Tool makers need a panel-mounted gas line, a gas stick, that feeds one dry inert gas (nitrogen, argon or helium) to a chip-making tool. An operator must shut off the supply by hand, set a lower pressure, read it, and purge or sample the low-pressure side through a port that is normally closed. It must be plain from the controls whether a valve is fully shut.

The gas must leave as pure as it came, so nothing it touches may shed particles or vapour. The line is evacuated between fills. For service, the pressure control and the gauge must come off without cutting pipe, while the supply shut-off stays behind. The stick works indoors at room temperature.

**Given interfaces**
- Both panel pipes end in 1/2 inch male face seal fittings, 7/8-14 UNF.
- The pipe axis lies 16 mm above the mounting plate, which is drilled to suit and takes #10-32 screws from below.
- The purge hose has a 1/4 inch female face seal nut, 9/16-18 UNF.

| Need | Target or limit |
|---|---|
| Volume | 1,200 a year |
| Supply | up to 15 bar; no burst at 45 bar |
| Set pressure | 0 to at least 6 bar; readable from full vacuum |
| Outlet evacuated, supply on, control backed off | no flow |
| Nitrogen flow at 15 bar supply | 700 standard l/min |
| Torque on any control | at most 2 N m |
| Hand leaning on a control while turning it | 30 N, any direction, nothing bends |
| Outward helium leak | at most 1×10⁻⁹ mbar·l/s |
| Roughness of metal in the gas path | at most 0.3 µm Ra |
| Space, nuts and controls included | 400 long × 95 wide × 170 mm high |
| Mass | at most 4 kg |
| Works cost | at most €900 |

# The design

## What purity rules out

No rubber, grease, thread or spring may touch the gas. Every outward seal is therefore metal on metal, and all moving threads sit behind metal diaphragms. Three load cases size the rest: 45 bar on the walls, full vacuum at the outlet with the supply on, and a hand leaning on a control.

## Layout

The gas passes an inlet valve, a face seal joint, a regulator, a gauge tee and a purge tee.

| Choice | Taken | Alternative | Why it loses |
|---|---|---|---|
| Line | welded bodies and tubes | one drilled block | beside the regulator, 240 × 32 × 32 mm of steel is 1.9 kg; the 2 kg regulator, gauge and valve tops take it past 4 kg |
| Joints | face seals only where something comes off | face seals everywhere | each adds two glands, two nuts and a leak path |
| Purge branch | upright | sideways | its port would lie 93 mm from the line; the width limit is 95 in all |
| Purge knob | 28° off the line | square to it | 58.5 + 38 = 96.5 mm wide |
| Regulator | poppet tied to the diaphragm | loose poppet with its own spring | that spring sits in the gas |

The joint between inlet valve and regulator lets the regulator leave while the valve, on its own four screws, holds the supply.

The line's tube lengths come from what stands above them. The gauge is 59 mm from the regulator's axis, so its 60 mm cover clears the 27 mm radius of the knob's lobes by 2 mm. The purge branch is 45 mm further on, and its plug nut clears the cover by 4 mm.

## Setting 6 bar without a spring in the gas

The diaphragm is 0.15 mm nickel alloy with one convolution between 23 and 47 mm. Its effective diameter is about 35 mm, or 962 mm². A 120 N/mm spring, preloaded by 0.2 mm and compressed 7 mm more, gives 864 N. Two wave washers on the dry side take back 150 N and the inlet's push on the poppet about 48 N at 15 bar. That leaves 666 N / 962 mm² = 6.9 bar.

The wave washers also handle vacuum. With the knob backed out, 150 N closes the poppet against 24 N of preload and at most 97 N of air (0.101 MPa × 962 mm²). That leaves 29 N, or 5 N with a range spring 0.2 mm too long, before any help from the supply.

The seat bore is 6 mm and the lift 0.4 mm. The opening is π × 6.2 × 0.4 × cos 30° = 6.7 mm². Choked nitrogen at 16 bar absolute, with a discharge factor of 0.75, gives about 890 l/min. A larger seat would pass more, but the supply would then disturb the outlet more. As sized, the outlet moves by about 3.3% of a supply change.

If the seat leaks, rising outlet pressure pulls the tied poppet harder shut. Past a scratched seat the outlet can still creep up to the 15 bar supply, over twice the gauge's 6.9 bar range, and a bursting gauge could hurt the operator. Before release the gauge must give way to one scaled from full vacuum to beyond 15 bar, with its maker's proof that it does not burst at 45 bar; 6 bar will then be read more coarsely.

## Sealing the diaphragms

A narrow land, 0.4 mm wide, pinches each rim. On a valve, 10 kN over 29 mm² gives about 340 MPa, enough to bed soft stainless steel. The regulator's clamp nut gives 24 kN. At 45 bar the gas lifts its lid with 4.5 MPa × 2,124 mm² = 9.6 kN.

## A valve shut in half a turn

Two domed foils close directly over a PCTFE seat. A ball valve would need packing round its stem. A 1.5 mm pitch gives 0.75 mm of stroke in 180°, just inside the domes' 0.8 mm. A closing force of 750 N puts about 20 MPa on the seat's land. A green flag under a window in the knob shows the shut state.

## The purge valve's thin support

The purge valve stands on a 6.35 mm tube. The worst section is the root of the tee's branch, 45 mm below the knob's axis. A 30 N sideways push at the knob's face, 58.5 mm out, together with 2 N m of turning, gives 155 MPa with a 3.1 mm bore. The usual 4.6 mm bore gives about 202 MPa, above the 170 MPa yield of annealed 316L. The riser, the tee branch and the valve inlet therefore share the heavy wall.

## Materials and processes at 1,200 a year

Bar stock suits this volume: no dies, and no casting pores in the gas path.

| Pieces | Material | Process | What it asks |
|---|---|---|---|
| Regulator body, valve bodies | 316L | turn, mill the valves, cross drill, electropolish | straight passages |
| Tees | 316L | mill from block, drill | short round weld stubs |
| Glands, tubes, purge plug, compression member | 316L | turn, electropolish | square weld ends |
| Poppet; regulator diaphragm | nickel alloy C-22 | turn; blank and press | like metals at their weld |
| Valve diaphragms | 301 spring steel | blank and press | shallow domes |
| Seats; buttons | PCTFE; polyimide | turn | stout walls |
| Bonnets, bonnet nuts, spindles, adjusting screw | 303 | turn, thread | silver where steel runs on steel |
| Line nuts | 316 | turn, mill hexagon | thread reliefs |
| Regulator cap | nickel plated brass | turn | unlike metal for the steel screw |
| Black knobs | aluminium 6061 | turn, mill, anodise | flutes wider than the cutter |
| Blue knob | ABS | injection mould | draft, cored lobes |

The cost limit settles several of these. The purge port is cut from its valve body, which saves a gland, a nut and a weld. The cap is brass, one female nut serves three places, and the gauge is bought.

The regulator's tubes are welded from inside the bore, onto 2 mm lips. Stubs for an outside welding head would need a 79 mm slug instead of one for a 68 mm thread.

Gauge, gaskets, wave washers, set screws and standard nuts are bought.

## Order of assembly

1. Put each captive nut on its gland before welding.
2. Weld link tube and joint gland to the bare regulator body.
3. Build poppet, seat, compression member, diaphragm, support ring, wave washers and backing plate as one set, and lower it in.
4. Add range spring, spring plate, cap with screw, and clamp nut; then set the stop nuts and fit the knob.
5. Weld the bare valve bodies to their glands or riser, then fit seats, foils and bonnets.
6. Shut each valve, glue its flag, and fit the knob.
7. Weld tees, spool tube, glands and purge valve into the outlet run, and that to the link tube.
8. Join inlet valve, plug and gauge with new gaskets. Leak test and cap.

## Check against the brief

| Target | Verdict |
|---|---|
| 1,200 a year | met by choice of process: bar work and small moulds |
| 15 bar; 45 bar burst | line tube holds: 4.5 MPa × 10.2 / (2 × 1.25) = 18 MPa against 170; clamps hold by calculation: 9.6 kN against 24 on the regulator, 4.5 MPa × 415 mm² = 1.9 kN against 10 on a valve; diaphragms to be tested; not met by the 6.9 bar gauge, which has no proof at 45 bar |
| 0 to 6 bar, readable from vacuum | met at no flow: 6.9 bar by calculation; gauge reads full vacuum to 6.9 bar |
| No flow under vacuum | to be tested: 29 N closing by calculation, but only 5 N with the longest spring, and the wave washers' own spread comes off that; their least force must be fixed before release, or the range spring's preload cut |
| 700 l/min | about 890 calculated at the seat; to be tested |
| 2 N m | met by calculation: valves 750 N × (5.5 × 0.22 + 2.7 × 0.2) mm = 1.3; regulator about 1.1 |
| 30 N lean | not yet shown: 155 MPa against 170 is a thin margin, and leaves out the notch at the tee branch's sharp root; the root needs a fillet, then a push test |
| Helium leak; 0.3 µm Ra | to be tested |
| Space | met: about 358 × 83 × 150 mm, inlet nut forward and purge valve open |
| Mass | met: 3.4 kg |
| Given interfaces | met: 7/8-14 female nuts at both ends, axis 16 mm up, #10-32 holes in the bases, 9/16-18 male purge port |
| Service | met: regulator and gauge leave at face seals, the inlet valve stays |
| €900 | not costed, which must be done before release; bought gauge, brass cap, shared nut and integral purge port serve it |
| Shut state plain | nearly met: the window is fully green when shut, but also over the first 3° of opening; before release the flag must be cut back to the window's end on the side that opening uncovers, and a test must show that the gap is plain to see before gas passes |

The model still has the 6.9 bar gauge, the flag that is not yet cut back and the tee branch's sharp root.

These weak spots are still open:

- **Droop.** A 6.9 bar setting may fall to about 5.3 bar at 800 l/min, an estimate to be tested. A wider diaphragm would help, but makes the regulator, already over half the mass, heavier still. The buyer has yet to say whether 6 bar must hold at 700 l/min; if so, the diaphragm must grow.
- **Flag.** Some green stays visible until a valve has turned 77° toward open.
- **Valve foils.** They work at an estimated 830 MPa, so their life needs testing. Using 301 also limits the stick to dry inert gas.
- **Finger room.** The 2 mm between blue knob and gauge is tight. If a hand trial finds it too tight, the link tube must be longer.
- **Nuts.** The 27 mm hexagons turn 0.4 mm above the plate, so spanners go on from above. The purge knob overhangs the outlet nut, and a spanner's swing beside it must still be checked.

design.py (build123d, millimetres) builds the pieces and their assembly, and ends with product, the parts list, where each made piece names the folder of its shop programs. Its other words: bodies: what moves as one, the first standing still; joins: how the copies of a body hold; joints: a tree, each at 0 in the pose drawn; after: joints that move first; holds_by: the pair that keeps a setting, or hand, or load; loose: taken away before the rest moves; flexible: thin and springy; stops: copies that meet at the end of a range; followers: pushed along until they touch; springs: their two ends; order: each copy with the way it comes from, and how far; show: about six seconds of the product at work; stands: false if it is held, hung or bolted down; mounted: what a wall, door or bench holds; comes_out: pulls right out; slack: loose by nature, but captive; bends: pressed aside as the other moves; part_of: the larger machine; in_place: wound, tied or threaded where it sits; yearly: how many are made in a year; spec: the ratings, loads, sizes and flows of such a product. Part 1 of 2:

FILE: design.py
"""High purity gas stick: inlet valve, tied-diaphragm regulator, gauge and purge valve on a 1/2 inch line."""
import math

from build123d import *


# Face seal 1/2, 7/8-14 UNF: inlet, middle joint and outlet
HALF = dict(thread=22.23, pitch=1.814, core=20.5, bore=10.2, bead=14.5, head=18.8, neck=15.2, tube=12.7,
            female_af=27, female_l=22.4, mouth=14.2, tapped=12, back_bore=15.5, collar=25.5, collar_l=3.5,
            male_af=23.8, male_l=21, hex_from=19, gasket=19.8, gasket_bore=11.2)
# Face seal 1/4, 9/16-18 UNF: gauge and purge ports
QUARTER = dict(thread=14.29, pitch=1.411, core=12.9, bore=4.6, bead=7.85, head=12.2, neck=8.9, tube=6.35,
               female_af=19.05, female_l=20.6, mouth=12.7, tapped=11, back_bore=9.1, collar=18, collar_l=2.6,
               male_af=15.9, male_l=17.3, hex_from=15.7, gasket=11.9, gasket_bore=5.6)
HEAD_L, BEAD_H, BEAD_R, GASKET_T, LEAK_HOLE = 4.8, 0.4, 0.8, 0.7, 2.4
EDGE = 0.3  # broken edges
SQUEEZE = 0.4  # by which the ribs of the polyethylene cap and plug grip
DRILL_POINT = 140
MOUNT_D, MOUNT_PITCH, MOUNT_CORE, MOUNT_TAPPED, MOUNT_DRILLED = 4.83, 0.794, 4.1, 6, 8.5  # base holes, #10-32 UNF

# The line: the regulator stands at x = 0, and the gas runs toward +x
LENGTH, LINE_Z = 317.5, 16
PORT_X = 32  # the regulator's weld faces
STUB = 6.5  # plain tube on each side of an orbital weld, for the head's clamps
INLET_GLAND_L, VALVE_GLAND_L, JOINT_GLAND_L, PORT_GLAND_L, NECK_L, OUTLET_NECK_L = 30.5, 32.5, 39, 29, 19, 11
TEE, LINK_L, SPOOL_L, RISER_L, PURGE_PORT_L = 14, 13.5, 18, 16, 25
RISER = dict(QUARTER, bore=3.1)  # heavy wall: it bears the hand's torque on the purge valve
TREPAN_W, TREPAN_DEEP = 3, 2  # leaves a lip of the tube's own wall in the regulator, which is welded from the bore
INLET_NUT_BACK, OUTLET_NUT_BACK = 26.5, 17
PURGE_TURN, PURGE_RISE = 28, 7  # the purge valve points off the line, and has a longer neck
PLUG_L, PLUG_DIMPLE, PLUG_GROOVE_Z, RING_WIRE, RING_ARC = 13, 1.5, 10.5, 0.8, 335
DUST_D, DUST_L, DUST_WALL, DUST_RIM = 21, 7, 1, 23.5

# Diaphragm valve: heights from its flow axis
V_SQUARE, V_CORNERS, V_BASE, V_BASE_D, V_BASE_EDGE, V_SHOULDER, V_HOLE_CIRCLE = 32, 39.5, -12.7, 31.5, 2, 9.5, 25.4
V_FOOT, V_FOOT_H = 28, 5  # the inlet valve's base reaches down to the plane of the regulator's
V_THREAD, V_PITCH, V_NECK_Z, V_THREAD_Z, V_TOP = 30, 1, 12, 15, 24
V_LIP_Z, V_LIP_D, V_ROOM_D, V_TROUGH_Z, V_BOSS_D = 22, 26, 23, 19, 12.5
V_BORE, V_OUT_D, V_OUT_X = 7, 5, 8.9
V_SEAT_D, V_SEAT_TIGHT, V_NOSE_D, CRIMP_H = 11, 0.08, 10.3, 0.7
FOIL, V_PLIES, V_DOME, V_BACKING = 0.15, 2, 0.8, 0.6  # the domes work at 830 MPa and rise against full vacuum
PINCH, PINCH_H = 0.4, 0.3  # the narrow land that seals a diaphragm's rim, metal to metal
BUTTON_CROWN, BUTTON_HEAD, BUTTON_STEM, BUTTON_H, BUTTON_SUNK = 50, 2.5, 8, 5, 2
SPINDLE_D, SPINDLE_PITCH, V_TURN = 12, 1.5, 180
FOOT_D, FOOT_H, SPINDLE_NECK, SPINDLE_THREAD = 15, 4, 9.4, (7, 17.5)
STEM_D, STEM_AF, STEM_PLAY, STEM_CORNER = 8.4, 7, 0.1, 1.5  # the square that the knob drives
BONNET_D, BONNET_FLANGE, BONNET_H = 20, 5, 21.8
V_NUT_D, V_NUT_Z, V_NUT_H, V_NUT_STEP, V_NUT_TOP_D = 37, 14, 18, 12, 35
V_NUT_AF, V_NUT_HEX = 27, 8  # inside the knob's skirt: 50 N m seat the diaphragms' rim with 10 kN
WHEEL_D, WHEEL_Z, WHEEL_H, WHEEL_ROOM, WHEEL_WEB_Z = 41.5, 33, 18.5, 32.5, 13
WHEEL_SKIRT_D, WHEEL_CROWN_D, WHEEL_BAND = 38, 32.5, (3, 16)
FLUTES, FLUTE_R, FLUTE_ROOT = 6, 25, 18.4
FACE_D, FACE_T = 30, 0.5
STATUS_D, STATUS_T, STATUS_HUB, STATUS_ARC = 31.5, 1, 14.5, 80
WINDOW_R, WINDOW_W, WINDOW_ARC, WINDOW_WELL = 10.5, 6, 40, 8
SET_D, SET_L, SET_Z, SET_TURN = 3, 8, 15.5, 150

# Regulator: heights from its base
BODY_D, BODY_HOLES, R_THREAD, R_PITCH, R_THREAD_Z, RIM_D, RIM_Z = 65.5, 22.2, 68, 1.5, (31, 43), 64, 45
LAND_Z, LAND_D, ROOM_D, FLOOR_Z = 43.5, 58, 52, 34
SEAT_Z, SEAT_D, SEAT_H, WELL_D, WELL_Z, R_OUT_X = 29, 17, 3, 11, 10.5, 19.5
SEAT_BORE, SEAT_BAND, CONE_SLOPE = 6, 0.4, 30
BITE_D, BITE_H, BITE = 12, 0.3, 0.2  # a bead round the well bites into the seat's underside
LIFT, OVERTRAVEL = 0.4, 0.2  # from the seat to the metal stops below and above
MEMBER_HUB, MEMBER_WEB, MEMBER_BORE, MEMBER_PORT, MEMBER_PORT_Z = 24, 3, 6.5, 3, 4.3
SENSE_D, SENSE_CIRCLE = 3, 40
POPPET_D, POPPET_HEAD, POPPET_AF, POPPET_FLAT, POPPET_NECK, POPPET_COLLAR = 8.5, 5.5, 7, 3, 4, 5.8
STUD_D, STUD_PITCH, STUD_PLAIN, STUD_L, LOCK_AF, LOCK_H = 4, 0.7, 2, 10, 7, (3.2, 5)
WAVE_FROM, FREE_D, WAVE_H = 23, 47, 1
PEAK_D, PEAK_H = 22, 1  # the diaphragm's middle rises in a cone to the poppet's collar
SUPPORT_BORE, SUPPORT_H = 34.8, 3
RETURNS, RETURN_D, RETURN_BORE, RETURN_T, RETURN_H, RETURN_ROOM = 2, 41.6, 35, 0.5, 2, 42  # 3.4 high when free, 75 N each
BACKING_D, BACKING_FLANGE, BOSS_H, WELD_ROOM = 33.5, 2.5, 1.5, 4.6
PLATE_D, PLATE_T, SPIGOT_D, SPIGOT_H, DIMPLE_D = 28.6, 3, 16.5, 4, 6
SPRING_D, SPRING_WIRE, SPRING_COILS, SPRING_FREE, SPRING_L = 27, 5, 5, 50, 49.8  # 120 N/mm, ground to length within 0.2
SCREW_D, SCREW_PITCH, SCREW_L, SCREW_TIP, SCREW_BALL, COLLAR_D, COLLAR_Z = 10, 1, 45.5, 7, 5, 14, (2, 4.5)
SCREW_TURNS = 7  # 860 N, less the return springs and the inlet's push on the poppet, give 100 psi
NUT_AF, NUT_H = 16, 5  # thin nut M10x1
WASHER_D, WASHER_T = 20, 0.5  # wave washer
CLAMP_D, CLAMP_Z, CLAMP_TOP, CLAMP_CROWN = 76, 31, 56, 2
CAP_FLANGE_Z, CAP_RING_D, CAP_RING_Z, CAP_D, CAP_SHOULDER_Z = (45.5, 49.5), 55, 59, 43.7, 90
PANEL_D, PANEL_PITCH, PANEL_DEEP, PANEL_ROOT, PANEL_Z = 45, 1, 0.6, 0.15, (61.5, 72)  # M45x1, for a panel hole of 45.7
CAP_NECK_D, CAP_NECK_Z, CAP_TOP, CAP_BORE = 34, 93, 118, 29
VENT_Z, VENT_D, VENT_HEAD, VENT_HEAD_T, VENT_L, VENT_RIBS, BREATHER = 81.5, 10, 15, 2, 6, 6, 1.6
KNOB_D, KNOB_Z, KNOB_TOP, KNOB_WALL, DRAFT = 41.5, 107, 150, 2.5, 0.7
LOBES, LOBE_TIP, LOBE_W, LOBE_BLEND, LOBE_Z, LOBE_TOP = 6, 27, 11, 5, 120, 148.5
KNOB_WELL, KNOB_HUB, KNOB_WEB, KNOB_ROOF = 23, 25.8, 3, 1.6
COVER_D, COVER_T, NOTCH_TURN = 30, 1.2, -58
BARBS, BARB, BARB_ARC, BARB_L, LEG_T, CATCH_Z = 3, 0.5, 16, 2.2, 0.9, 5.2
LEG_TURN = NOTCH_TURN + 20  # one leg lies beside the notch

# Gauge, bought: heights from its bead
CASE_D, CASE_Z, DIAL_Z, DIAL_D, DIAL_T, SOCKET_AF, SOCKET_Z = 56, 36, 56.5, 52, 0.5, 14.3, 24
LENS_D, LENS_Z, LENS_TOP, LENS_T, LENS_RIBS = 60, 52, 63, 1.5, 100
SCALE_R, SCALE_ZERO, SCALE_SWEEP, VACUUM_SWEEP, DIAL_SCREW_R, DIAL_SCREWS = 23.5, -88, 232, 38, 15.5, (14, -24)

# Places that follow from these
TEE_END, V_END = TEE / 2 + STUB, V_SQUARE / 2 + STUB
JOINT_X = -PORT_X - JOINT_GLAND_L
VALVE_X = JOINT_X - GASKET_T - VALVE_GLAND_L - V_END
INLET_X = VALVE_X - V_END - INLET_GLAND_L
OUTLET_X = INLET_X - DUST_WALL + LENGTH
GAUGE_X = PORT_X + LINK_L + TEE_END
PURGE_X = GAUGE_X + SPOOL_L + 2 * TEE_END
OUTLET_GLAND_L = OUTLET_X - PURGE_X - TEE_END
GAUGE_PORT_Z = LINE_Z + TEE_END + PORT_GLAND_L
PURGE_Z = LINE_Z + TEE_END + RISER_L + V_END
PURGE_END = V_SQUARE / 2 + PURGE_PORT_L
PURGE_PORT = Location((PURGE_END, 0, -PURGE_RISE), (0, -90, 0))
PURGE_PORT_Z = PURGE_Z + PURGE_END
V_STROKE = SPINDLE_PITCH * V_TURN / 360
V_FOIL_D, R_FOIL_D = V_LIP_D - 0.2, LAND_D - 0.2
V_SEAT_H = V_LIP_Z - V_TROUGH_Z
BONNET_Z = BUTTON_Z = V_LIP_Z + V_PLIES * FOIL
SPINDLE_Z = BUTTON_Z + BUTTON_H - BUTTON_SUNK
SPINDLE_L = WHEEL_Z + WHEEL_H - FACE_T - 0.1 - SPINDLE_Z
STEM_Z = WHEEL_Z + WHEEL_WEB_Z - SPINDLE_Z
BONNET_STOP = SPINDLE_Z + FOOT_H + V_STROKE - BONNET_Z
V_NUT_DEEP = BONNET_Z + BONNET_FLANGE - V_NUT_Z
MEMBER_H = LAND_Z - SEAT_Z - SEAT_H
POPPET_H = LAND_Z + PEAK_H - SEAT_Z
SUPPORT_Z = LAND_Z + FOIL
RETURN_R, RETURN_Z = (RETURN_D + RETURN_BORE) / 4, SUPPORT_Z + SUPPORT_H
CAP_Z = CAP_FLANGE_Z[0]
SPRING_Z = SUPPORT_Z + BOSS_H + PLATE_T
BACKING_H = SUPPORT_H + RETURN_H + (RETURNS - 1) * RETURN_T + BACKING_FLANGE
DIMPLE_DEEP = DIMPLE_D / 2 / math.tan(math.radians(DRILL_POINT / 2))
SCREW_Z = SPRING_Z + SPRING_L + PLATE_T - DIMPLE_DEEP + SCREW_BALL / math.sin(math.radians(DRILL_POINT / 2)) - SCREW_BALL
CAP_CEILING = SCREW_Z + COLLAR_Z[1]
STOP_NUT_Z = CAP_TOP + SCREW_TURNS * SCREW_PITCH
WEB_Z = STOP_NUT_Z + 2 * NUT_H
CLAMP_DEEP = CAP_FLANGE_Z[1] - CLAMP_Z


def half_section(*corners):
    """Half section of a round piece, from (diameter, height) corners."""
    with BuildSketch(Plane.XZ) as section:
        Polygon(*[(d / 2, z) for d, z in corners], align=None)
    return section.sketch


def disc(d, z0, z1, mode=Mode.ADD):
    with Locations((0, 0, (z0 + z1) / 2)):
        Cylinder(d / 2, abs(z1 - z0), mode=mode)


def bore(d, z0, z1):
    disc(d, z0, z1, Mode.SUBTRACT)


def drill(d, depth, mouth, way):
    """A blind hole that ends in the drill's point."""
    point = d / 2 / math.tan(math.radians(DRILL_POINT / 2))
    section = Plane(mouth, z_dir=way) * half_section((0, 0), (d, 0), (d, depth), (0, depth + point))
    revolve(section, Axis(mouth, way), mode=Mode.SUBTRACT)


def rim(piece, d, z):
    """The round edge of diameter d at height z."""
    circles = piece.edges().filter_by(GeomType.CIRCLE)
    return [e for e in circles if abs(2 * e.radius - d) < 0.01 and (e.arc_center - Vector(0, 0, z)).length < 0.01]


def taper(length):
    """What the draft takes off a diameter over that length."""
    return 2 * length * math.tan(math.radians(DRAFT))


def sag(radius, d):
    """How far a crown of that radius falls back at diameter d."""
    return radius - math.sqrt(radius ** 2 - d ** 2 / 4)


def crowned(d, radius, length):
    """A round whose end on z = 0 is crowned."""
    with BuildPart() as piece:
        with BuildSketch(Plane.XZ):
            with BuildLine():
                crown = TangentArc((0, 0), (d / 2, sag(radius, d)), tangent=(1, 0))
                Polyline(crown @ 1, (d / 2, length), (0, length), (0, 0))
            make_face()
        revolve(axis=Axis.Z)
    return piece.part


def hexagon(af, z0, z1):
    """A spanner hexagon, its corners chamfered at 20 degrees."""
    face, corners = af - 0.4, af / math.cos(math.radians(30)) + 0.1
    drop = (corners - face) / 2 * math.tan(math.radians(20))
    with BuildPart() as prism:
        with BuildSketch(Plane.XY.offset(z0)):
            RegularPolygon(af / 2, 6, major_radius=False)
        extrude(amount=z1 - z0)
        revolve(half_section((0, z0), (face, z0), (corners, z0 + drop), (corners, z1 - drop), (face, z1), (0, z1)),
                Axis.Z, mode=Mode.INTERSECT)
    return prism.part


def trepans(tube, x):
    """What is milled away round the weld stubs that end at +x and -x."""
    with BuildPart() as cut:
        with BuildSketch(Plane.YZ.offset(x - TREPAN_DEEP)):
            Circle(tube / 2 + TREPAN_W)
        extrude(amount=2 * TREPAN_DEEP)
        Cylinder(tube / 2, 2 * x, rotation=(0, 90, 0), mode=Mode.SUBTRACT)
        mirror(about=Plane.YZ)
    return cut.part


def base_holes(places):
    for place in places:
        drill(MOUNT_CORE, MOUNT_DRILLED, place, (0, 0, 1))
        with Locations(place):
            bore(MOUNT_D, 0, MOUNT_TAPPED)


def ring(outside, inside, length):
    with BuildPart() as piece:
        disc(outside, 0, length)
        bore(inside, 0, length)
    return piece.part


# Fittings: the bead's top lies on z = 0 and looks to -z

def gland_head(size):
    with BuildPart() as head:
        with Locations((0, 0, BEAD_R)):
            Torus(size["bead"] / 2, BEAD_R)
        disc(size["head"], BEAD_H, HEAD_L)
        chamfer(rim(head, size["head"], BEAD_H), EDGE)
    return head.part


def gland(size, length, neck_l=NECK_L):
    with BuildPart() as piece:
        add(gland_head(size))
        disc(size["neck"], HEAD_L, neck_l)
        disc(size["tube"], neck_l, length)
        bore(size["bore"], 0, length)
        chamfer(rim(piece, size["neck"], neck_l), EDGE)
    return piece.part


def make_inlet_gland():
    return gland(HALF, INLET_GLAND_L)


def make_valve_gland():
    return gland(HALF, VALVE_GLAND_L)


def make_joint_gland():
    return gland(HALF, JOINT_GLAND_L)


def make_outlet_gland():
    return gland(HALF, OUTLET_GLAND_L, OUTLET_NECK_L)


def make_port_gland():
    return gland(QUARTER, PORT_GLAND_L)


def female_nut(size):
    mouth, back = -size["mouth"], size["female_l"] - size["mouth"]
    with BuildPart() as nut:
        add(hexagon(size["female_af"], mouth, back - size["collar_l"]))
        disc(size["collar"], back - size["collar_l"], back)
        chamfer(rim(nut, size["collar"], back), 0.5)
        bore(size["back_bore"], HEAD_L, back)
        bore(size["core"], mouth, HEAD_L)  # centres the gasket
        bore(size["thread"], mouth, mouth + size["tapped"])
        chamfer(rim(nut, size["thread"], mouth), EDGE)
        with Locations((0, 0, -GASKET_T / 2)):  # leak test ports
            Cylinder(LEAK_HOLE / 2, 2 * size["female_af"], rotation=(90, 0, 0), mode=Mode.SUBTRACT)
    return nut.part


def make_female_nut():
    return female_nut(HALF)


def make_plug_nut():
    return female_nut(QUARTER)


def male_nut(size):
    d, pitch, hex_from, end = size["thread"], size["pitch"], size["hex_from"], HEAD_L + size["male_l"]
    with BuildPart() as nut:
        add(hexagon(size["male_af"], hex_from, end))
        disc(size["core"] - 0.7, HEAD_L + pitch, hex_from)  # thread relief
        disc(d, HEAD_L, hex_from - 3)
        chamfer(rim(nut, d, HEAD_L), min(1.1, (d - size["head"]) / 2))
        bore(size["back_bore"], HEAD_L, end)
    return nut.part


def make_male_nut():
    return male_nut(HALF)


def make_port_nut():
    return male_nut(QUARTER)


def male_end():
    """The purge port, cut from the valve's own metal."""
    with BuildPart() as end:
        add(gland_head(QUARTER))
        bore(QUARTER["bore"], 0, HEAD_L)
        add(male_nut(dict(QUARTER, male_l=PURGE_PORT_L + 1 - HEAD_L, back_bore=QUARTER["bore"])))
    return end.part


def make_purge_plug():
    with BuildPart() as plug:
        add(gland_head(QUARTER))
        disc(QUARTER["neck"], HEAD_L, PLUG_L)
        chamfer(rim(plug, QUARTER["neck"], PLUG_L), EDGE)
        drill(QUARTER["bore"], PLUG_DIMPLE, (0, 0, 0), (0, 0, 1))
        with Locations((0, 0, PLUG_GROOVE_Z - 0.45)):  # groove for the ring that keeps the nut on
            add(ring(QUARTER["head"], QUARTER["neck"] - RING_WIRE, 0.9), mode=Mode.SUBTRACT)
    return plug.part


def make_snap_ring():
    with BuildPart() as wire:
        Torus(QUARTER["neck"] / 2, RING_WIRE / 2, major_angle=RING_ARC)
    return wire.part


def make_line_gasket():
    return ring(HALF["gasket"], HALF["gasket_bore"], GASKET_T)


def make_port_gasket():
    return ring(QUARTER["gasket"], QUARTER["gasket_bore"], GASKET_T)


def make_dust_cap():
    """Its floor lies on z = 0."""
    mouth, room = DUST_WALL - DUST_L, HALF["head"] + 0.4
    with BuildPart() as cap:
        revolve(half_section((0, DUST_WALL), (DUST_D, DUST_WALL), (DUST_D + 0.4, mouth + DUST_WALL),
                             (DUST_RIM, mouth + DUST_WALL), (DUST_RIM, mouth), (room + 0.4, mouth), (room, 0), (0, 0)), Axis.Z)
        fillet(rim(cap, DUST_D, DUST_WALL) + rim(cap, room, 0), 0.4)
        with PolarLocations((HALF["head"] - SQUEEZE + DUST_WALL) / 2, 3):  # ribs that grip the gland's head
            disc(DUST_WALL, -3, 0.2)
    return cap.part


def branch_tee(branch):
    with BuildPart() as tee:
        Box(TEE, TEE, TEE)
        Cylinder(HALF["tube"] / 2, 2 * TEE_END, rotation=(0, 90, 0))
        disc(branch["tube"], 0, TEE_END)
        Cylinder(HALF["bore"] / 2, 2 * TEE_END, rotation=(0, 90, 0), mode=Mode.SUBTRACT)
        bore(branch["bore"], 0, TEE_END)
    return tee.part


def make_gauge_tee():
    return branch_tee(QUARTER)


def make_purge_tee():
    return branch_tee(RISER)


def tube(size, length):
    return ring(size["tube"], size["bore"], length)


def make_link_tube():
    return tube(HALF, LINK_L)


def make_spool_tube():
    return tube(HALF, SPOOL_L)


def make_riser_tube():
    return tube(RISER, RISER_L)


# Diaphragm valves

INLET_BODY = dict(inlet=HALF, outlet=HALF, rise=0, end=V_END, base=-LINE_Z)
PURGE_BODY = dict(inlet=RISER, outlet=QUARTER, rise=PURGE_RISE, end=PURGE_END, base=V_BASE - PURGE_RISE)


def valve_mounts(base):
    return [tuple(place.position + (0, 0, base)) for place in PolarLocations(V_HOLE_CIRCLE / 2, 4, 45)]


def valve_passages(inlet, outlet, rise, end):
    """(diameter, depth, mouth, way) of each drilling: the inlet rises through the seat, the outlet drains the trough."""
    feed, drain = min(inlet["bore"], V_BORE), min(outlet["bore"], V_BORE)
    flares = [(inlet["bore"], STUB + 1, (side * V_END, 0, -rise), (-side, 0, 0)) for side in (-1, 1) if inlet["bore"] > V_BORE]
    return [(V_BORE, V_TOP + rise + feed / 2 + 0.5, (0, 0, V_TOP), (0, 0, -1)),
            (V_OUT_D, V_TROUGH_Z + rise + 0.5, (V_OUT_X, 0, V_TROUGH_Z), (0, 0, -1)),
            (feed, V_END - 1, (-V_END, 0, -rise), (1, 0, 0)), (drain, end - V_OUT_X + 1, (end, 0, -rise), (-1, 0, 0)), *flares]


def valve_body(inlet, outlet, rise, end, base):
    """As machined, before the seat is fitted. Its flow axis lies at z = -rise, and its outlet ends at x = end."""
    neck, mounts = V_NECK_Z - rise, valve_mounts(base)
    with BuildPart() as body:
        revolve(half_section((0, base), (V_BASE_D, base), (V_CORNERS, base + V_BASE_EDGE), (V_CORNERS, V_SHOULDER - rise),
                             (V_BASE_D, neck), (0, neck)), Axis.Z)
        Box(V_SQUARE, V_SQUARE, 2 * V_TOP, mode=Mode.INTERSECT)
        disc(V_BASE_D, 0, V_NECK_Z)
        disc(V_THREAD - 1.6, V_NECK_Z, V_THREAD_Z)  # thread relief
        disc(V_THREAD, V_THREAD_Z, V_TOP)
        chamfer(rim(body, V_THREAD, V_TOP), 0.7)
        bore(V_LIP_D + 0.1, V_LIP_Z, V_TOP)
        bore(V_ROOM_D, V_TROUGH_Z, V_LIP_Z)
        disc(V_BOSS_D, V_TROUGH_Z, V_LIP_Z)  # the wall round the seat, which stops a hand that shuts too hard
        bore(V_SEAT_D, V_TROUGH_Z, V_LIP_Z)
        with Locations(Location((0, 0, -rise), (0, 90, 0))):  # weld stubs
            disc(inlet["tube"], -V_END, V_END if outlet is HALF else 0)
        if outlet is HALF:
            with BuildSketch(Plane.XY.offset(base)):
                Circle(V_CORNERS)
                Rectangle(V_FOOT, V_FOOT, mode=Mode.SUBTRACT)
            extrude(amount=V_FOOT_H, mode=Mode.SUBTRACT)
        else:
            add(PURGE_PORT * male_end())
        for passage in valve_passages(inlet, outlet, rise, end):
            drill(*passage)
        base_holes(mounts)
    return body.part


def staked(blank):
    """The top of the wall is folded in over the seat's shoulder."""
    root, fold = V_LIP_Z - CRIMP_H, V_SEAT_D - V_NOSE_D
    with BuildPart() as body:
        add(blank)
        bore(V_BOSS_D + 1, root, V_LIP_Z)
        revolve(half_section((V_SEAT_D, root), (V_BOSS_D, root), (V_BOSS_D - fold, V_LIP_Z), (V_NOSE_D, V_LIP_Z)), Axis.Z)
    return body.part


def make_inlet_valve_body():
    return staked(valve_body(**INLET_BODY))


def make_purge_valve_body():
    return staked(valve_body(**PURGE_BODY))


def make_valve_seat():
    """Its land is dished to the button's crown."""
    foot, land = V_SEAT_D + V_SEAT_TIGHT, [(d, V_SEAT_H + sag(BUTTON_CROWN, d)) for d in (V_NOSE_D, V_BORE)]
    with BuildPart() as seat:
        revolve(half_section((V_BORE, 0), (foot, 0), (foot, V_SEAT_H - CRIMP_H), (V_NOSE_D, V_SEAT_H), *land), Axis.Z)
        chamfer(rim(seat, *land[0]) + rim(seat, *land[1]), 0.15)
        chamfer(rim(seat, foot, 0), EDGE)
    return seat.part


def make_valve_diaphragm():
    """One ply, drawn free: the button holds the domes down on the seat while the valve is shut."""
    with BuildPart() as diaphragm:
        with BuildSketch(Plane.XZ):
            with BuildLine():
                for z in (0, FOIL):
                    TangentArc((0, V_DOME + z), (V_ROOM_D / 2, z), tangent=(1, 0))
                    Line((V_ROOM_D / 2, z), (V_FOIL_D / 2, z))
                Line((0, V_DOME), (0, V_DOME + FOIL))
                Line((V_FOIL_D / 2, 0), (V_FOIL_D / 2, FOIL))
            make_face()
        revolve(axis=Axis.Z)
    return diaphragm.part


def make_button():
    """The domes roll onto its crown; the spindle turns on its stem."""
    head = FOOT_D - 0.2
    with BuildPart() as button:
        add(crowned(head, BUTTON_CROWN, BUTTON_HEAD))
        fillet(rim(button, head, sag(BUTTON_CROWN, head)), 0.5)
        disc(BUTTON_STEM, BUTTON_HEAD, BUTTON_H)
    return button.part


def make_spindle():
    with BuildPart() as spindle:
        disc(FOOT_D - 0.1, 0, FOOT_H)
        disc(SPINDLE_NECK, FOOT_H, STEM_Z)  # thread relief, and the shoulder under the knob
        disc(SPINDLE_D, *SPINDLE_THREAD)
        disc(STEM_D, STEM_Z, SPINDLE_L)
        chamfer(rim(spindle, SPINDLE_D, SPINDLE_THREAD[1]), 1)
        chamfer(rim(spindle, STEM_D, SPINDLE_L), EDGE)
        bore(BUTTON_STEM + 0.2, 0, BUTTON_SUNK)
        with Locations((0, 0, STEM_Z)), PolarLocations(STEM_AF / 2, 4):
            Box(STEM_D, STEM_D, SPINDLE_L, align=(Align.MIN, Align.CENTER, Align.MIN), mode=Mode.SUBTRACT)
    return spindle.part


def make_bonnet():
    with BuildPart() as bonnet:
        disc(V_ROOM_D + 2 * PINCH, 0, PINCH_H)
        disc(V_LIP_D, PINCH_H, BONNET_FLANGE)
        disc(BONNET_D, BONNET_FLANGE, BONNET_H)
        revolve(half_section((0, 0), (V_ROOM_D, 0), (FOOT_D, V_BACKING), (FOOT_D, BONNET_STOP), (0, BONNET_STOP)),
                Axis.Z, mode=Mode.SUBTRACT)  # backs the domes under pressure; guide and stop for the spindle's foot
        bore(SPINDLE_D, BONNET_STOP, BONNET_H)
        chamfer(rim(bonnet, BONNET_D, BONNET_H) + rim(bonnet, V_LIP_D, PINCH_H), EDGE)
    return bonnet.part


def make_bonnet_nut():
    """Its silvered shoulder slips on the bonnet, which the dry land holds still."""
    top = V_NUT_H + V_NUT_HEX
    with BuildPart() as nut:
        disc(V_NUT_D, 0, V_NUT_STEP)
        disc(V_NUT_TOP_D, V_NUT_STEP, V_NUT_H)
        chamfer(rim(nut, V_NUT_D, 0) + rim(nut, V_NUT_D, V_NUT_STEP) + rim(nut, V_NUT_TOP_D, V_NUT_H), 0.8)
        add(hexagon(V_NUT_AF, V_NUT_DEEP, top))
        bore(V_THREAD, 0, V_NUT_DEEP)
        bore(BONNET_D + 0.2, V_NUT_DEEP, top)
    return nut.part


def window(width, turn=90):
    with BuildSketch() as slot:
        with BuildLine(mode=Mode.PRIVATE):
            middle = CenterArc((0, 0), WINDOW_R, turn - WINDOW_ARC / 2, WINDOW_ARC)
        SlotArc(middle, width)
    return slot.sketch


def flutes():
    with BuildSketch() as scallops:
        with PolarLocations(FLUTE_ROOT + FLUTE_R, FLUTES):
            Circle(FLUTE_R)
        Circle(WHEEL_D / 2 + 2, mode=Mode.INTERSECT)
    return scallops.sketch


def make_valve_knob():
    with BuildPart() as knob:
        revolve(half_section((0, 0), (WHEEL_SKIRT_D, 0), (WHEEL_D, WHEEL_BAND[0]), (WHEEL_D, WHEEL_BAND[1]),
                             (WHEEL_CROWN_D, WHEEL_H), (0, WHEEL_H)), Axis.Z)
        fillet(rim(knob, WHEEL_D, WHEEL_BAND[1]), 2)
        extrude(flutes(), WHEEL_H, mode=Mode.SUBTRACT)
        bore(WHEEL_ROOM, 0, WHEEL_WEB_Z)
        with BuildSketch():
            RectangleRounded(STEM_AF + STEM_PLAY, STEM_AF + STEM_PLAY, STEM_CORNER, rotation=SET_TURN)
        extrude(amount=WHEEL_H, mode=Mode.SUBTRACT)
        bore(FACE_D + 0.3, WHEEL_H - FACE_T, WHEEL_H)
        extrude(window(WINDOW_WELL), WHEEL_H, mode=Mode.SUBTRACT)
        with Locations(Rot(0, 0, SET_TURN) * Location((0, 0, SET_Z), (0, 90, 0))):
            bore(SET_D, 0, WHEEL_D)
    return knob.part


def make_face_disc():
    with BuildPart() as face:
        disc(FACE_D, 0, FACE_T)
        extrude(window(WINDOW_W), FACE_T, mode=Mode.SUBTRACT)
    return face.part


def make_status_disc():
    """Its flag fills the window while the valve is shut, and has left it before the knob is half way to open."""
    with BuildPart() as status:
        Cylinder(STATUS_D / 2, STATUS_T, STATUS_ARC, rotation=(0, 0, 90 - STATUS_ARC / 2), align=None)
        disc(STATUS_HUB, 0, STATUS_T)
        bore(SPINDLE_NECK + 0.4, 0, STATUS_T)
    return status.part


def make_set_screw():
    with BuildPart() as screw:
        disc(SET_D, -SET_L, 0)
        chamfer(rim(screw, SET_D, -SET_L), 0.35)
        with BuildSketch():
            RegularPolygon(SET_D / 4, 6, major_radius=False)
        extrude(amount=-2, mode=Mode.SUBTRACT)
    return screw.part


# Regulator

R_MOUNTS = [(0, side * BODY_HOLES / 2, 0) for side in (-1, 1)]
SENSE_HOLES = PolarLocations(SENSE_CIRCLE / 2, 4, 45).locations
R_PASSAGES = [(HALF["bore"], PORT_X, (-PORT_X, 0, LINE_Z), (1, 0, 0)),  # inlet, to the well under the seat
              (HALF["bore"], FLOOR_Z - LINE_Z - 1, (R_OUT_X, 0, FLOOR_Z), (0, 0, -1)),  # down from the diaphragm's room
              (HALF["bore"], PORT_X - R_OUT_X + 4, (PORT_X, 0, LINE_Z), (-1, 0, 0))]  # outlet


def make_regulator_body():
    with BuildPart() as body:
        disc(BODY_D, 0, R_THREAD_Z[0])
        disc(RIM_D, R_THREAD_Z[1], RIM_Z)
        disc(R_THREAD, *R_THREAD_Z)
        chamfer(rim(body, BODY_D, 0) + rim(body, R_THREAD, R_THREAD_Z[1]), 1)
        bore(LAND_D + 0.1, LAND_Z, RIM_Z)
        bore(ROOM_D, FLOOR_Z, LAND_Z)
        bore(SEAT_D, SEAT_Z + BITE - BITE_H, FLOOR_Z)
        disc(BITE_D, SEAT_Z + BITE - BITE_H, SEAT_Z + BITE)
        chamfer(rim(body, SEAT_D, FLOOR_Z) + rim(body, LAND_D + 0.1, RIM_Z), EDGE)
        drill(WELL_D, FLOOR_Z - WELL_Z, (0, 0, FLOOR_Z), (0, 0, -1))
        for passage in R_PASSAGES:
            drill(*passage)
        with Locations((0, 0, LINE_Z)):
            add(trepans(HALF["tube"], PORT_X), mode=Mode.SUBTRACT)
        base_holes(R_MOUNTS)
    return body.part


def on_cone(d):
    """Where the poppet's cone has diameter d, above the seat's underside."""
    return d, (SEAT_BORE / 2 + SEAT_BAND - d / 2) * math.tan(math.radians(CONE_SLOPE))


def make_regulator_seat():
    """Drawn free: the body's bead bites into its underside."""
    outside = SEAT_D - 0.06
    with BuildPart() as seat:
        revolve(half_section(on_cone(SEAT_BORE), on_cone(SEAT_BORE + 2 * SEAT_BAND), (outside, 0), (outside, SEAT_H),
                             (SEAT_BORE, SEAT_H)), Axis.Z)
    return seat.part


def make_compression_member():
    """The seat's top lies on z = 0. The clamp holds its hub down on the body's floor, metal to metal;
    its web gives, and leaves the clamp's force to the rim seal; its dished top catches the diaphragm at full lift."""
    floor = MEMBER_H - LIFT
    with BuildPart() as member:
        disc(SEAT_D - 0.1, 0, floor)
        disc(MEMBER_HUB, FLOOR_Z - SEAT_Z - SEAT_H, floor)
        disc(ROOM_D - 0.2, floor - MEMBER_WEB, MEMBER_H)
        bore(FREE_D, floor, MEMBER_H)
        bore(MEMBER_BORE, 0, floor)
        with Locations((0, 0, MEMBER_PORT_Z)):
            for turn in ((90, 0, 0), (0, 90, 0)):
                Cylinder(MEMBER_PORT / 2, ROOM_D, rotation=turn, mode=Mode.SUBTRACT)
        with Locations(*SENSE_HOLES):  # these bring the outlet pressure to the diaphragm
            bore(SENSE_D, 0, floor)
    return member.part


def make_poppet():
    """Its cone meets the seat's underside at z = 0."""
    with BuildPart() as poppet:
        revolve(half_section((0, -POPPET_HEAD), (POPPET_D, -POPPET_HEAD), on_cone(POPPET_D), on_cone(POPPET_NECK),
                             (POPPET_NECK, POPPET_H - 6), (POPPET_COLLAR, POPPET_H - 3), (POPPET_COLLAR, POPPET_H),
                             (0, POPPET_H)), Axis.Z)
        disc(STUD_D, POPPET_H, POPPET_H + STUD_L)
        chamfer(rim(poppet, STUD_D, POPPET_H + STUD_L), 0.5)
        with Locations((0, 0, -POPPET_HEAD)), PolarLocations(POPPET_AF / 2, 2, 90):  # flats hold it while its nut is tightened
            Box(POPPET_D, POPPET_D, POPPET_FLAT, align=(Align.MIN, Align.CENTER, Align.MIN), mode=Mode.SUBTRACT)
    return poppet.part


def make_regulator_diaphragm():
    """Its coned middle hangs on the poppet's collar while the outlet is under vacuum."""
    hole, edge = STUD_D / 2 + 0.05, R_FOIL_D / 2
    with BuildPart() as diaphragm:
        with BuildSketch(Plane.XZ):
            with BuildLine():
                for z in (0, FOIL):
                    Polyline((hole, PEAK_H + z), (POPPET_COLLAR / 2, PEAK_H + z), (PEAK_D / 2, z), (WAVE_FROM / 2, z))
                    ThreePointArc((WAVE_FROM / 2, z), ((WAVE_FROM + FREE_D) / 4, WAVE_H + z), (FREE_D / 2, z))
                    Line((FREE_D / 2, z), (edge, z))
                for r, z in ((hole, PEAK_H), (edge, 0)):
                    Line((r, z), (r, z + FOIL))
            make_face()
        revolve(axis=Axis.Z)
    return diaphragm.part


def make_support_ring():
    """It pinches the diaphragm's rim, backs the convolution against overpressure and carries the return springs."""
    land, edge, inside = ROOM_D / 2 + PINCH, LAND_D / 2, SUPPORT_BORE / 2
    with BuildPart() as support:
        with BuildSketch(Plane.XZ):
            with BuildLine():
                vault = TangentArc((inside, WAVE_H + OVERTRAVEL), (FREE_D / 2, 0), tangent=(1, 0))
                Polyline(vault @ 1, (land, 0), (land, PINCH_H), (edge, PINCH_H), (edge, SUPPORT_H), (inside, SUPPORT_H), vault @ 0)
            make_face()
        revolve(axis=Axis.Z)
        chamfer(rim(support, LAND_D, PINCH_H) + rim(support, LAND_D, SUPPORT_H), EDGE)
    return support.part


def make_return_spring():
    """A wave washer on the dry side, which draws the poppet shut even with the outlet under vacuum."""
    rise, turns = (RETURN_H - RETURN_T) / 2, [math.radians(turn) for turn in range(0, 360, 10)]
    edges = [Edge.make_spline([(d / 2 * math.cos(a), d / 2 * math.sin(a), rise + rise * math.cos(3 * a)) for a in turns], periodic=True)
             for d in (RETURN_BORE, RETURN_D)]
    with BuildPart() as spring:
        extrude(Face.make_surface_from_curves(*edges), RETURN_T, dir=(0, 0, 1))
    return spring.part


def make_backing_plate():
    """A cup for the range spring; its flange rides on the return springs and is guided in the cap."""
    flange = RETURN_ROOM - 0.3
    with BuildPart() as plate:
        disc(WAVE_FROM + 0.8, 0, BOSS_H)  # it bears on the diaphragm's middle only
        disc(BACKING_D, BOSS_H, BACKING_H)
        disc(flange, BACKING_H - BACKING_FLANGE, BACKING_H)
        fillet(rim(plate, WAVE_FROM + 0.8, 0), 0.5)
        chamfer(rim(plate, flange, BACKING_H), 0.5)
        bore(SPRING_D + 0.8, BOSS_H + PLATE_T, BACKING_H)
        bore(STUD_D + 0.1, 0, BACKING_H)
        bore(WELD_ROOM, 0, BOSS_H)
        revolve(half_section((0, 0), (PEAK_D, 0), (POPPET_COLLAR, PEAK_H), (0, PEAK_H)), Axis.Z, mode=Mode.SUBTRACT)
    return plate.part


def make_poppet_nut():
    with BuildPart() as nut:
        add(hexagon(LOCK_AF, 0, LOCK_H[0]))
        disc(LOCK_AF - 0.4, *LOCK_H)
        chamfer(rim(nut, LOCK_AF - 0.4, LOCK_H[1]), 0.5)
        bore(STUD_D, 0, LOCK_H[1])
    return nut.part


def make_range_spring():
    return ring(SPRING_D, SPRING_D - 2 * SPRING_WIRE, SPRING_L)


def make_spring_plate():
    with BuildPart() as plate:
        disc(PLATE_D, 0, PLATE_T)
        disc(SPIGOT_D, -SPIGOT_H, 0)
        chamfer(rim(plate, SPIGOT_D, -SPIGOT_H) + rim(plate, PLATE_D, PLATE_T), 0.5)
        revolve(half_section((0, PLATE_T), (DIMPLE_D, PLATE_T), (0, PLATE_T - DIMPLE_DEEP)), Axis.Z, mode=Mode.SUBTRACT)
    return plate.part


def make_adjusting_screw():
    with BuildPart() as screw:
        add(crowned(SCREW_TIP, SCREW_BALL, COLLAR_Z[0]))  # a greased ball end, which drags little on the spring
        disc(COLLAR_D, *COLLAR_Z)  # meets the cap's ceiling when the knob is backed out
        disc(SCREW_D - 1.5, COLLAR_Z[1], COLLAR_Z[1] + 3)  # thread relief
        disc(SCREW_D, COLLAR_Z[1] + 3, SCREW_L)
        chamfer(rim(screw, SCREW_D, SCREW_L), 0.7)
    return screw.part


def plain_cap():
    """The cap before its panel thread is cut."""
    with BuildPart() as cap:
        with Locations((0, 0, -CAP_Z)):
            section = Pos(0, 0, -CAP_Z) * half_section(
                (0, CAP_RING_Z), (CAP_D, CAP_RING_Z), (CAP_D, CAP_SHOULDER_Z), (CAP_NECK_D, CAP_NECK_Z),
                (CAP_NECK_D, CAP_TOP), (0, CAP_TOP))
            disc(RIM_D, *CAP_FLANGE_Z)
            disc(CAP_RING_D, CAP_FLANGE_Z[1], CAP_RING_Z)
            revolve(section, Axis.Z)
            disc(PANEL_D, *PANEL_Z)
            bore(LAND_D + 0.1, CAP_Z, RETURN_Z)
            bore(RETURN_ROOM, CAP_Z, SUPPORT_Z + BACKING_H + OVERTRAVEL)  # its ceiling stops the backing plate if the seat gives
            bore(CAP_BORE, CAP_Z, CAP_CEILING)
            bore(SCREW_D, CAP_CEILING, CAP_TOP)
        chamfer(rim(cap, CAP_RING_D, CAP_RING_Z - CAP_Z) + rim(cap, CAP_NECK_D, CAP_TOP - CAP_Z), 1)
        with Locations(Location((0, 0, VENT_Z - CAP_Z), (90, 0, 0))):
            bore(VENT_D, 0, CAP_D)
    return cap.part


def make_cap():
    root, over = PANEL_D - 2 * PANEL_DEEP, PANEL_D + 0.1
    mouth = PANEL_ROOT + (over - root) * math.tan(math.radians(30))
    with BuildPart() as groove:
        with BuildLine() as turn:
            Helix(PANEL_PITCH, PANEL_PITCH, PANEL_D / 2)
        sweep(half_section((root, -PANEL_ROOT / 2), (over, -mouth / 2), (over, mouth / 2), (root, PANEL_ROOT / 2)),
              turn.line, is_frenet=True)
    turns = math.ceil((PANEL_Z[1] - PANEL_Z[0]) / PANEL_PITCH) + 1
    with BuildPart() as cap:
        add(plain_cap())
        for k in range(turns):
            add(Pos(0, 0, PANEL_Z[1] - CAP_Z - k * PANEL_PITCH) * groove.part, mode=Mode.SUBTRACT)
    return cap.part


def make_clamp_nut():
    high = CLAMP_TOP - CLAMP_Z
    with BuildPart() as nut:
        revolve(half_section((0, 0), (CLAMP_D, 0), (CLAMP_D, high - CLAMP_CROWN), (CAP_RING_D + 3, high), (0, high)), Axis.Z)
        bore(R_THREAD, 0, CLAMP_DEEP)
        bore(CAP_RING_D + 0.5, CLAMP_DEEP, high)
        chamfer(rim(nut, CLAMP_D, 0) + rim(nut, CLAMP_D, high - CLAMP_CROWN) + rim(nut, CAP_RING_D + 0.5, high), 0.6)
    return nut.part


def make_vent_plug():
    """The head's underside lies on z = 0; the spring room breathes through the hole in its slot."""
    shank, hollow, rib = VENT_D - 0.1, VENT_D - 2.2, 1.2
    with BuildPart() as plug:
        revolve(half_section((0, VENT_HEAD_T), (VENT_HEAD - 0.2, VENT_HEAD_T), (VENT_HEAD, 0), (shank, 0),
                             (shank - 0.2, -VENT_L), (hollow, -VENT_L), (hollow - 0.3, 0), (0, 0)), Axis.Z)
        with PolarLocations((VENT_D + SQUEEZE - rib) / 2, VENT_RIBS):  # ribs that grip the hole
            disc(rib, -3, 0)
            with Locations((0, 0, -4)):
                Cone(rib / 6, rib / 2, 2)
        fillet(rim(plug, VENT_HEAD - 0.2, VENT_HEAD_T) + rim(plug, hollow - 0.3, 0), 0.5)
        with BuildSketch(Plane.XY.offset(VENT_HEAD_T)):
            SlotOverall(VENT_HEAD - 3, BREATHER + 0.4)
        extrude(amount=-0.8, mode=Mode.SUBTRACT)
        bore(BREATHER, 0, VENT_HEAD_T)
    return plug.part


def catch_windows():
    """The cover's legs pass through these in the knob's roof."""
    with BuildPart() as windows:
        with BuildSketch(Plane.XY.offset(KNOB_TOP - KNOB_Z - COVER_T)):
            with PolarLocations(KNOB_HUB / 2 + 0.2, BARBS, LEG_TURN):
                Rectangle(3, 5, align=(Align.MIN, Align.CENTER))
            Circle(COVER_D / 2 + 0.15, mode=Mode.INTERSECT)
        extrude(amount=-KNOB_ROOF)
    return windows.part


def make_regulator_knob():
    """The skirt's edge lies on z = 0."""
    top, lobe_z, web = KNOB_TOP - KNOB_Z, LOBE_Z - KNOB_Z, WEB_Z - KNOB_Z
    room, hub, roof = KNOB_D - 2 * KNOB_WALL, KNOB_HUB, top - COVER_T - KNOB_ROOF
    crown, seat = KNOB_D - taper(top - lobe_z), top - COVER_T
    with BuildPart() as knob:
        with BuildSketch(Plane.XY.offset(lobe_z)) as grip:
            Circle(KNOB_D / 2 + 0.3)
            with PolarLocations(LOBE_TIP - LOBE_W / 2, LOBES, 30):
                Circle(LOBE_W / 2)
            fillet([v for v in grip.vertices() if abs(v.Y) > 1 and math.hypot(v.X, v.Y) < KNOB_D / 2 + 1], LOBE_BLEND)
        extrude(amount=LOBE_TOP - LOBE_Z, taper=DRAFT)
        fillet(knob.edges().group_by(Axis.Z)[-1], 4)
        revolve(half_section((0, 0), (KNOB_D - taper(lobe_z), 0), (KNOB_D, lobe_z), (crown, top), (0, top)), Axis.Z)
        fillet(rim(knob, crown, top), 1.5)
        revolve(half_section((0, 0), (room, 0), (room - taper(roof), roof), (hub + taper(roof - web), roof), (hub, web),
                             (0, web)), Axis.Z, mode=Mode.SUBTRACT)
        revolve(half_section((0, top), (COVER_D + 0.4, top), (COVER_D + 0.3, seat), (KNOB_WELL, seat),
                             (KNOB_WELL - 0.4, web + KNOB_WEB), (0, web + KNOB_WEB)),
                Axis.Z, mode=Mode.SUBTRACT)  # well for the top nut, and the cover's seat
        fillet(rim(knob, KNOB_WELL - 0.4, web + KNOB_WEB) + rim(knob, hub, web) + rim(knob, room - taper(roof), roof), 0.8)
        with BuildSketch(Plane.XY.offset(roof)):  # ribs that the cover's barbs catch under
            with PolarLocations(COVER_D / 2 + 0.15, BARBS, LEG_TURN):
                Rectangle(3.5, 2, align=(Align.MIN, Align.CENTER))
        extrude(amount=CATCH_Z + 0.15 - COVER_T - KNOB_ROOF, dir=(0, 0, -1), taper=DRAFT)
        add(catch_windows(), mode=Mode.SUBTRACT)
        with BuildSketch(Plane.XY.offset(web)):  # this socket drives the upper of the two jammed nuts
            RegularPolygon(NUT_AF / 2 + KNOB_WALL, 6, major_radius=False)
        extrude(amount=NUT_H - 0.5, dir=(0, 0, -1), taper=DRAFT)
        with BuildSketch(Plane.XY.offset(web)):
            RegularPolygon(NUT_AF / 2 + 0.1, 6, major_radius=False)
        extrude(amount=NUT_H, dir=(0, 0, -1), taper=-DRAFT, mode=Mode.SUBTRACT)
        bore(SCREW_D + 0.5, web, web + KNOB_WEB)
        with BuildSketch(Plane.XY.offset(lobe_z)):  # the lobes are cored from below
            with PolarLocations(KNOB_D / 2 + 2.2, LOBES, 30):
                SlotOverall(6.6, 3.8, rotation=90)
        extrude(amount=LOBE_TOP - LOBE_Z - 3, taper=DRAFT, mode=Mode.SUBTRACT)
        with BuildSketch(Plane.XY.offset(top)):  # notch to prise the cover out
            with PolarLocations(COVER_D / 2, 1, NOTCH_TURN):
                Rectangle(4, 3)
        extrude(amount=-COVER_T, mode=Mode.SUBTRACT)
    return knob.part


def make_knob_cover():
    """Its face lies on z = 0; three springy legs snap into the knob, and their sloped catches let go when it is prised."""
    back, end, tip = COVER_D - 2 * LEG_T, -CATCH_Z - BARB_L, COVER_D + 2 * BARB
    with BuildPart() as leg:
        revolve(half_section((back - 0.2, -COVER_T), (COVER_D, -COVER_T), (COVER_D + 0.1, -CATCH_Z), (tip, -CATCH_Z - BARB),
                             (tip, -CATCH_Z - BARB - 0.3), (COVER_D, end), (back + 0.2, end)), Axis.Z, BARB_ARC)
    with BuildPart() as cover:
        disc(COVER_D, -COVER_T, 0)
        with PolarLocations(0, BARBS, -BARB_ARC / 2):
            add(leg.part)
    return cover.part


def make_knob_nut():
    with BuildPart() as nut:
        add(hexagon(NUT_AF, 0, NUT_H))
        bore(SCREW_D, 0, NUT_H)
    return nut.part


def make_wave_washer():
    return ring(WASHER_D, SCREW_D + 0.5, WASHER_T)


# Gauge: a bought unit, whose Bourdon tube and movement lie in the case

def make_gauge_case():
    with BuildPart() as case:
        add(gland(QUARTER, SOCKET_Z, SOCKET_Z - 3))
        with BuildSketch(Plane.XY.offset(SOCKET_Z)):
            Rectangle(SOCKET_AF, SOCKET_AF)
        extrude(amount=CASE_Z - SOCKET_Z)
        disc(CASE_D, CASE_Z, LENS_TOP - LENS_T)
        fillet(rim(case, CASE_D, CASE_Z), 1.5)
        bore(DIAL_D + 0.2, DIAL_Z, LENS_TOP)
        disc(1.5, DIAL_Z, DIAL_Z + 2)  # pointer shaft
    return case.part


def make_gauge_dial():
    psi = [(SCALE_ZERO - SCALE_SWEEP * k / 100, k % 10 == 0) for k in range(101)]
    vacuum = [(SCALE_ZERO + VACUUM_SWEEP * k / 15, k % 5 == 0) for k in range(1, 16)]
    with BuildPart() as dial:
        add(ring(DIAL_D, 3, DIAL_T))
        with BuildSketch(Plane.XY.offset(DIAL_T)):
            for turn, main in psi + vacuum:
                with PolarLocations(SCALE_R + 1, 1, turn):
                    Rectangle(*((4, 0.4) if main else (2.8, 0.2)), align=(Align.MAX, Align.CENTER))
        extrude(amount=-0.3, mode=Mode.SUBTRACT)
    return dial.part


def make_gauge_screw():
    with BuildPart() as head:
        disc(4.6, 0, 1)
        fillet(rim(head, 4.6, 1), 0.7)
        with Locations((0, 0, 1)):
            Box(5, 0.6, 1, mode=Mode.SUBTRACT)
    return head.part


def make_gauge_pointer():
    with BuildPart() as pointer:
        with BuildSketch():
            Circle(4)
            Polygon((0, -1.2), (SCALE_R - 1, -0.15), (SCALE_R - 1, 0.15), (0, 1.2), (-8, 1.7), (-8, -1.7), align=None)
        extrude(amount=0.8)
        bore(1.56, 0, 0.3)
    return pointer.part


def make_gauge_cover():
    with BuildPart() as cover:
        disc(LENS_D - 1, LENS_Z, LENS_TOP)
        fillet(rim(cover, LENS_D - 1, LENS_TOP), 1.2)
        with BuildSketch(Plane.XY.offset(LENS_Z)):
            with PolarLocations(LENS_D / 2 - 0.7, LENS_RIBS):
                Rectangle(1, 1, rotation=45)
        extrude(amount=LENS_TOP - LENS_Z - 3)
        bore(CASE_D, LENS_Z, LENS_TOP - LENS_T)
        bore(DIAL_D + 2, LENS_TOP - 0.5, LENS_TOP)
    return cover.part


def on_line(x, way=1, turn=0):
    """A place on the line, its z along way * x."""
    return Location((x, 0, LINE_Z), (0, 90 * way, turn))


INLET_VALVE = Pos(VALVE_X, 0, LINE_Z)

PURGE_VALVE = Pos(PURGE_X, 0, PURGE_Z) * Rot(0, 0, PURGE_TURN + 180) * Rot(0, -90, 0) * Pos(0, 0, PURGE_RISE)
VALVES = [INLET_VALVE, PURGE_VALVE]
GAUGE_PORT = Location((GAUGE_X, 0, GAUGE_PORT_Z), (180, 0, 0))
GAUGE, PLUG = Pos(GAUGE_X, 0, GAUGE_PORT_Z + GASKET_T), Pos(PURGE_X, 0, PURGE_PORT_Z + GASKET_T)

if __name__ == "__main__":
    nut, return_spring = make_female_nut(), make_return_spring()
    dome, knob_nut, port_gasket = make_valve_diaphragm(), make_knob_nut(), make_port_gasket()

    def in_valves(piece, z, place=Pos()):
        return [valve * Pos(0, 0, z) * place * piece for valve in VALVES]

    assembly = Compound(children=[
        Pos() * make_regulator_body(),  # Regulator body-1
        Pos(0, 0, SEAT_Z) * make_regulator_seat(),  # Regulator seat-1
        Pos(0, 0, SEAT_Z + SEAT_H) * make_compression_member(),  # Compression member-1
        Pos(0, 0, SEAT_Z) * make_poppet(),  # Poppet-1
        Pos(0, 0, LAND_Z) * make_regulator_diaphragm(),  # Regulator diaphragm-1
        Pos(0, 0, SUPPORT_Z) * make_support_ring(),  # Support ring-1
        *[Pos(0, 0, RETURN_Z + k * RETURN_T) * return_spring for k in range(RETURNS)],  # Return spring
        Pos(0, 0, SUPPORT_Z) * make_backing_plate(),  # Backing plate-1
        Pos(0, 0, SPRING_Z) * make_poppet_nut(),  # Poppet nut-1
        Pos(0, 0, SPRING_Z) * make_range_spring(),  # Range spring-1
        Pos(0, 0, SPRING_Z + SPRING_L) * make_spring_plate(),  # Spring plate-1
        Pos(0, 0, SCREW_Z) * make_adjusting_screw(),  # Adjusting screw-1
        Pos(0, 0, CAP_Z) * make_cap(),  # Cap-1
        Pos(0, 0, CLAMP_Z) * make_clamp_nut(),  # Clamp nut-1
        Location((0, -CAP_D / 2, VENT_Z), (90, 0, 0)) * make_vent_plug(),  # Vent plug-1
        *[Pos(0, 0, z) * knob_nut for z in (STOP_NUT_Z, STOP_NUT_Z + NUT_H, WEB_Z + KNOB_WEB + WASHER_T)],  # Knob nut
        Pos(0, 0, WEB_Z + KNOB_WEB) * make_wave_washer(),  # Wave washer-1
        Pos(0, 0, KNOB_Z) * make_regulator_knob(),  # Regulator knob-1
        Location((0, 0, KNOB_TOP), (0, 0, LEG_TURN)) * make_knob_cover(),  # Knob cover-1
        INLET_VALVE * make_inlet_valve_body(),  # Inlet valve body-1
        PURGE_VALVE * make_purge_valve_body(),  # Purge valve body-1
        *in_valves(make_valve_seat(), V_TROUGH_Z),  # Valve seat
        *[ply for k in range(V_PLIES) for ply in in_valves(dome, V_LIP_Z + k * FOIL)],  # Valve diaphragm
        *in_valves(make_button(), BUTTON_Z),  # Button
        *in_valves(make_spindle(), SPINDLE_Z, Rot(0, 0, SET_TURN)),  # Spindle
        *in_valves(make_bonnet(), BONNET_Z),  # Bonnet
        *in_valves(make_bonnet_nut(), V_NUT_Z),  # Bonnet nut
        *in_valves(make_status_disc(), BONNET_Z + BONNET_H),  # Status disc
        *in_valves(make_valve_knob(), WHEEL_Z),  # Valve knob
        *in_valves(make_set_screw(), WHEEL_Z + SET_Z, Rot(0, 0, SET_TURN) * Location((STEM_AF / 2 + SET_L, 0, 0), (0, 90, 0))),  # Set screw
        *in_valves(make_face_disc(), WHEEL_Z + WHEEL_H - FACE_T),  # Face disc
        on_line(INLET_X) * make_inlet_gland(),  # Inlet gland-1
        on_line(INLET_X, -1) * make_dust_cap(),  # Dust cap-1
        on_line(INLET_X + INLET_NUT_BACK, 1, 10 - 90) * nut,  # Female nut-1
        on_line(JOINT_X - GASKET_T, -1) * make_valve_gland(),  # Valve gland-1
        on_line(JOINT_X - GASKET_T, -1, 15) * make_male_nut(),  # Male nut-1
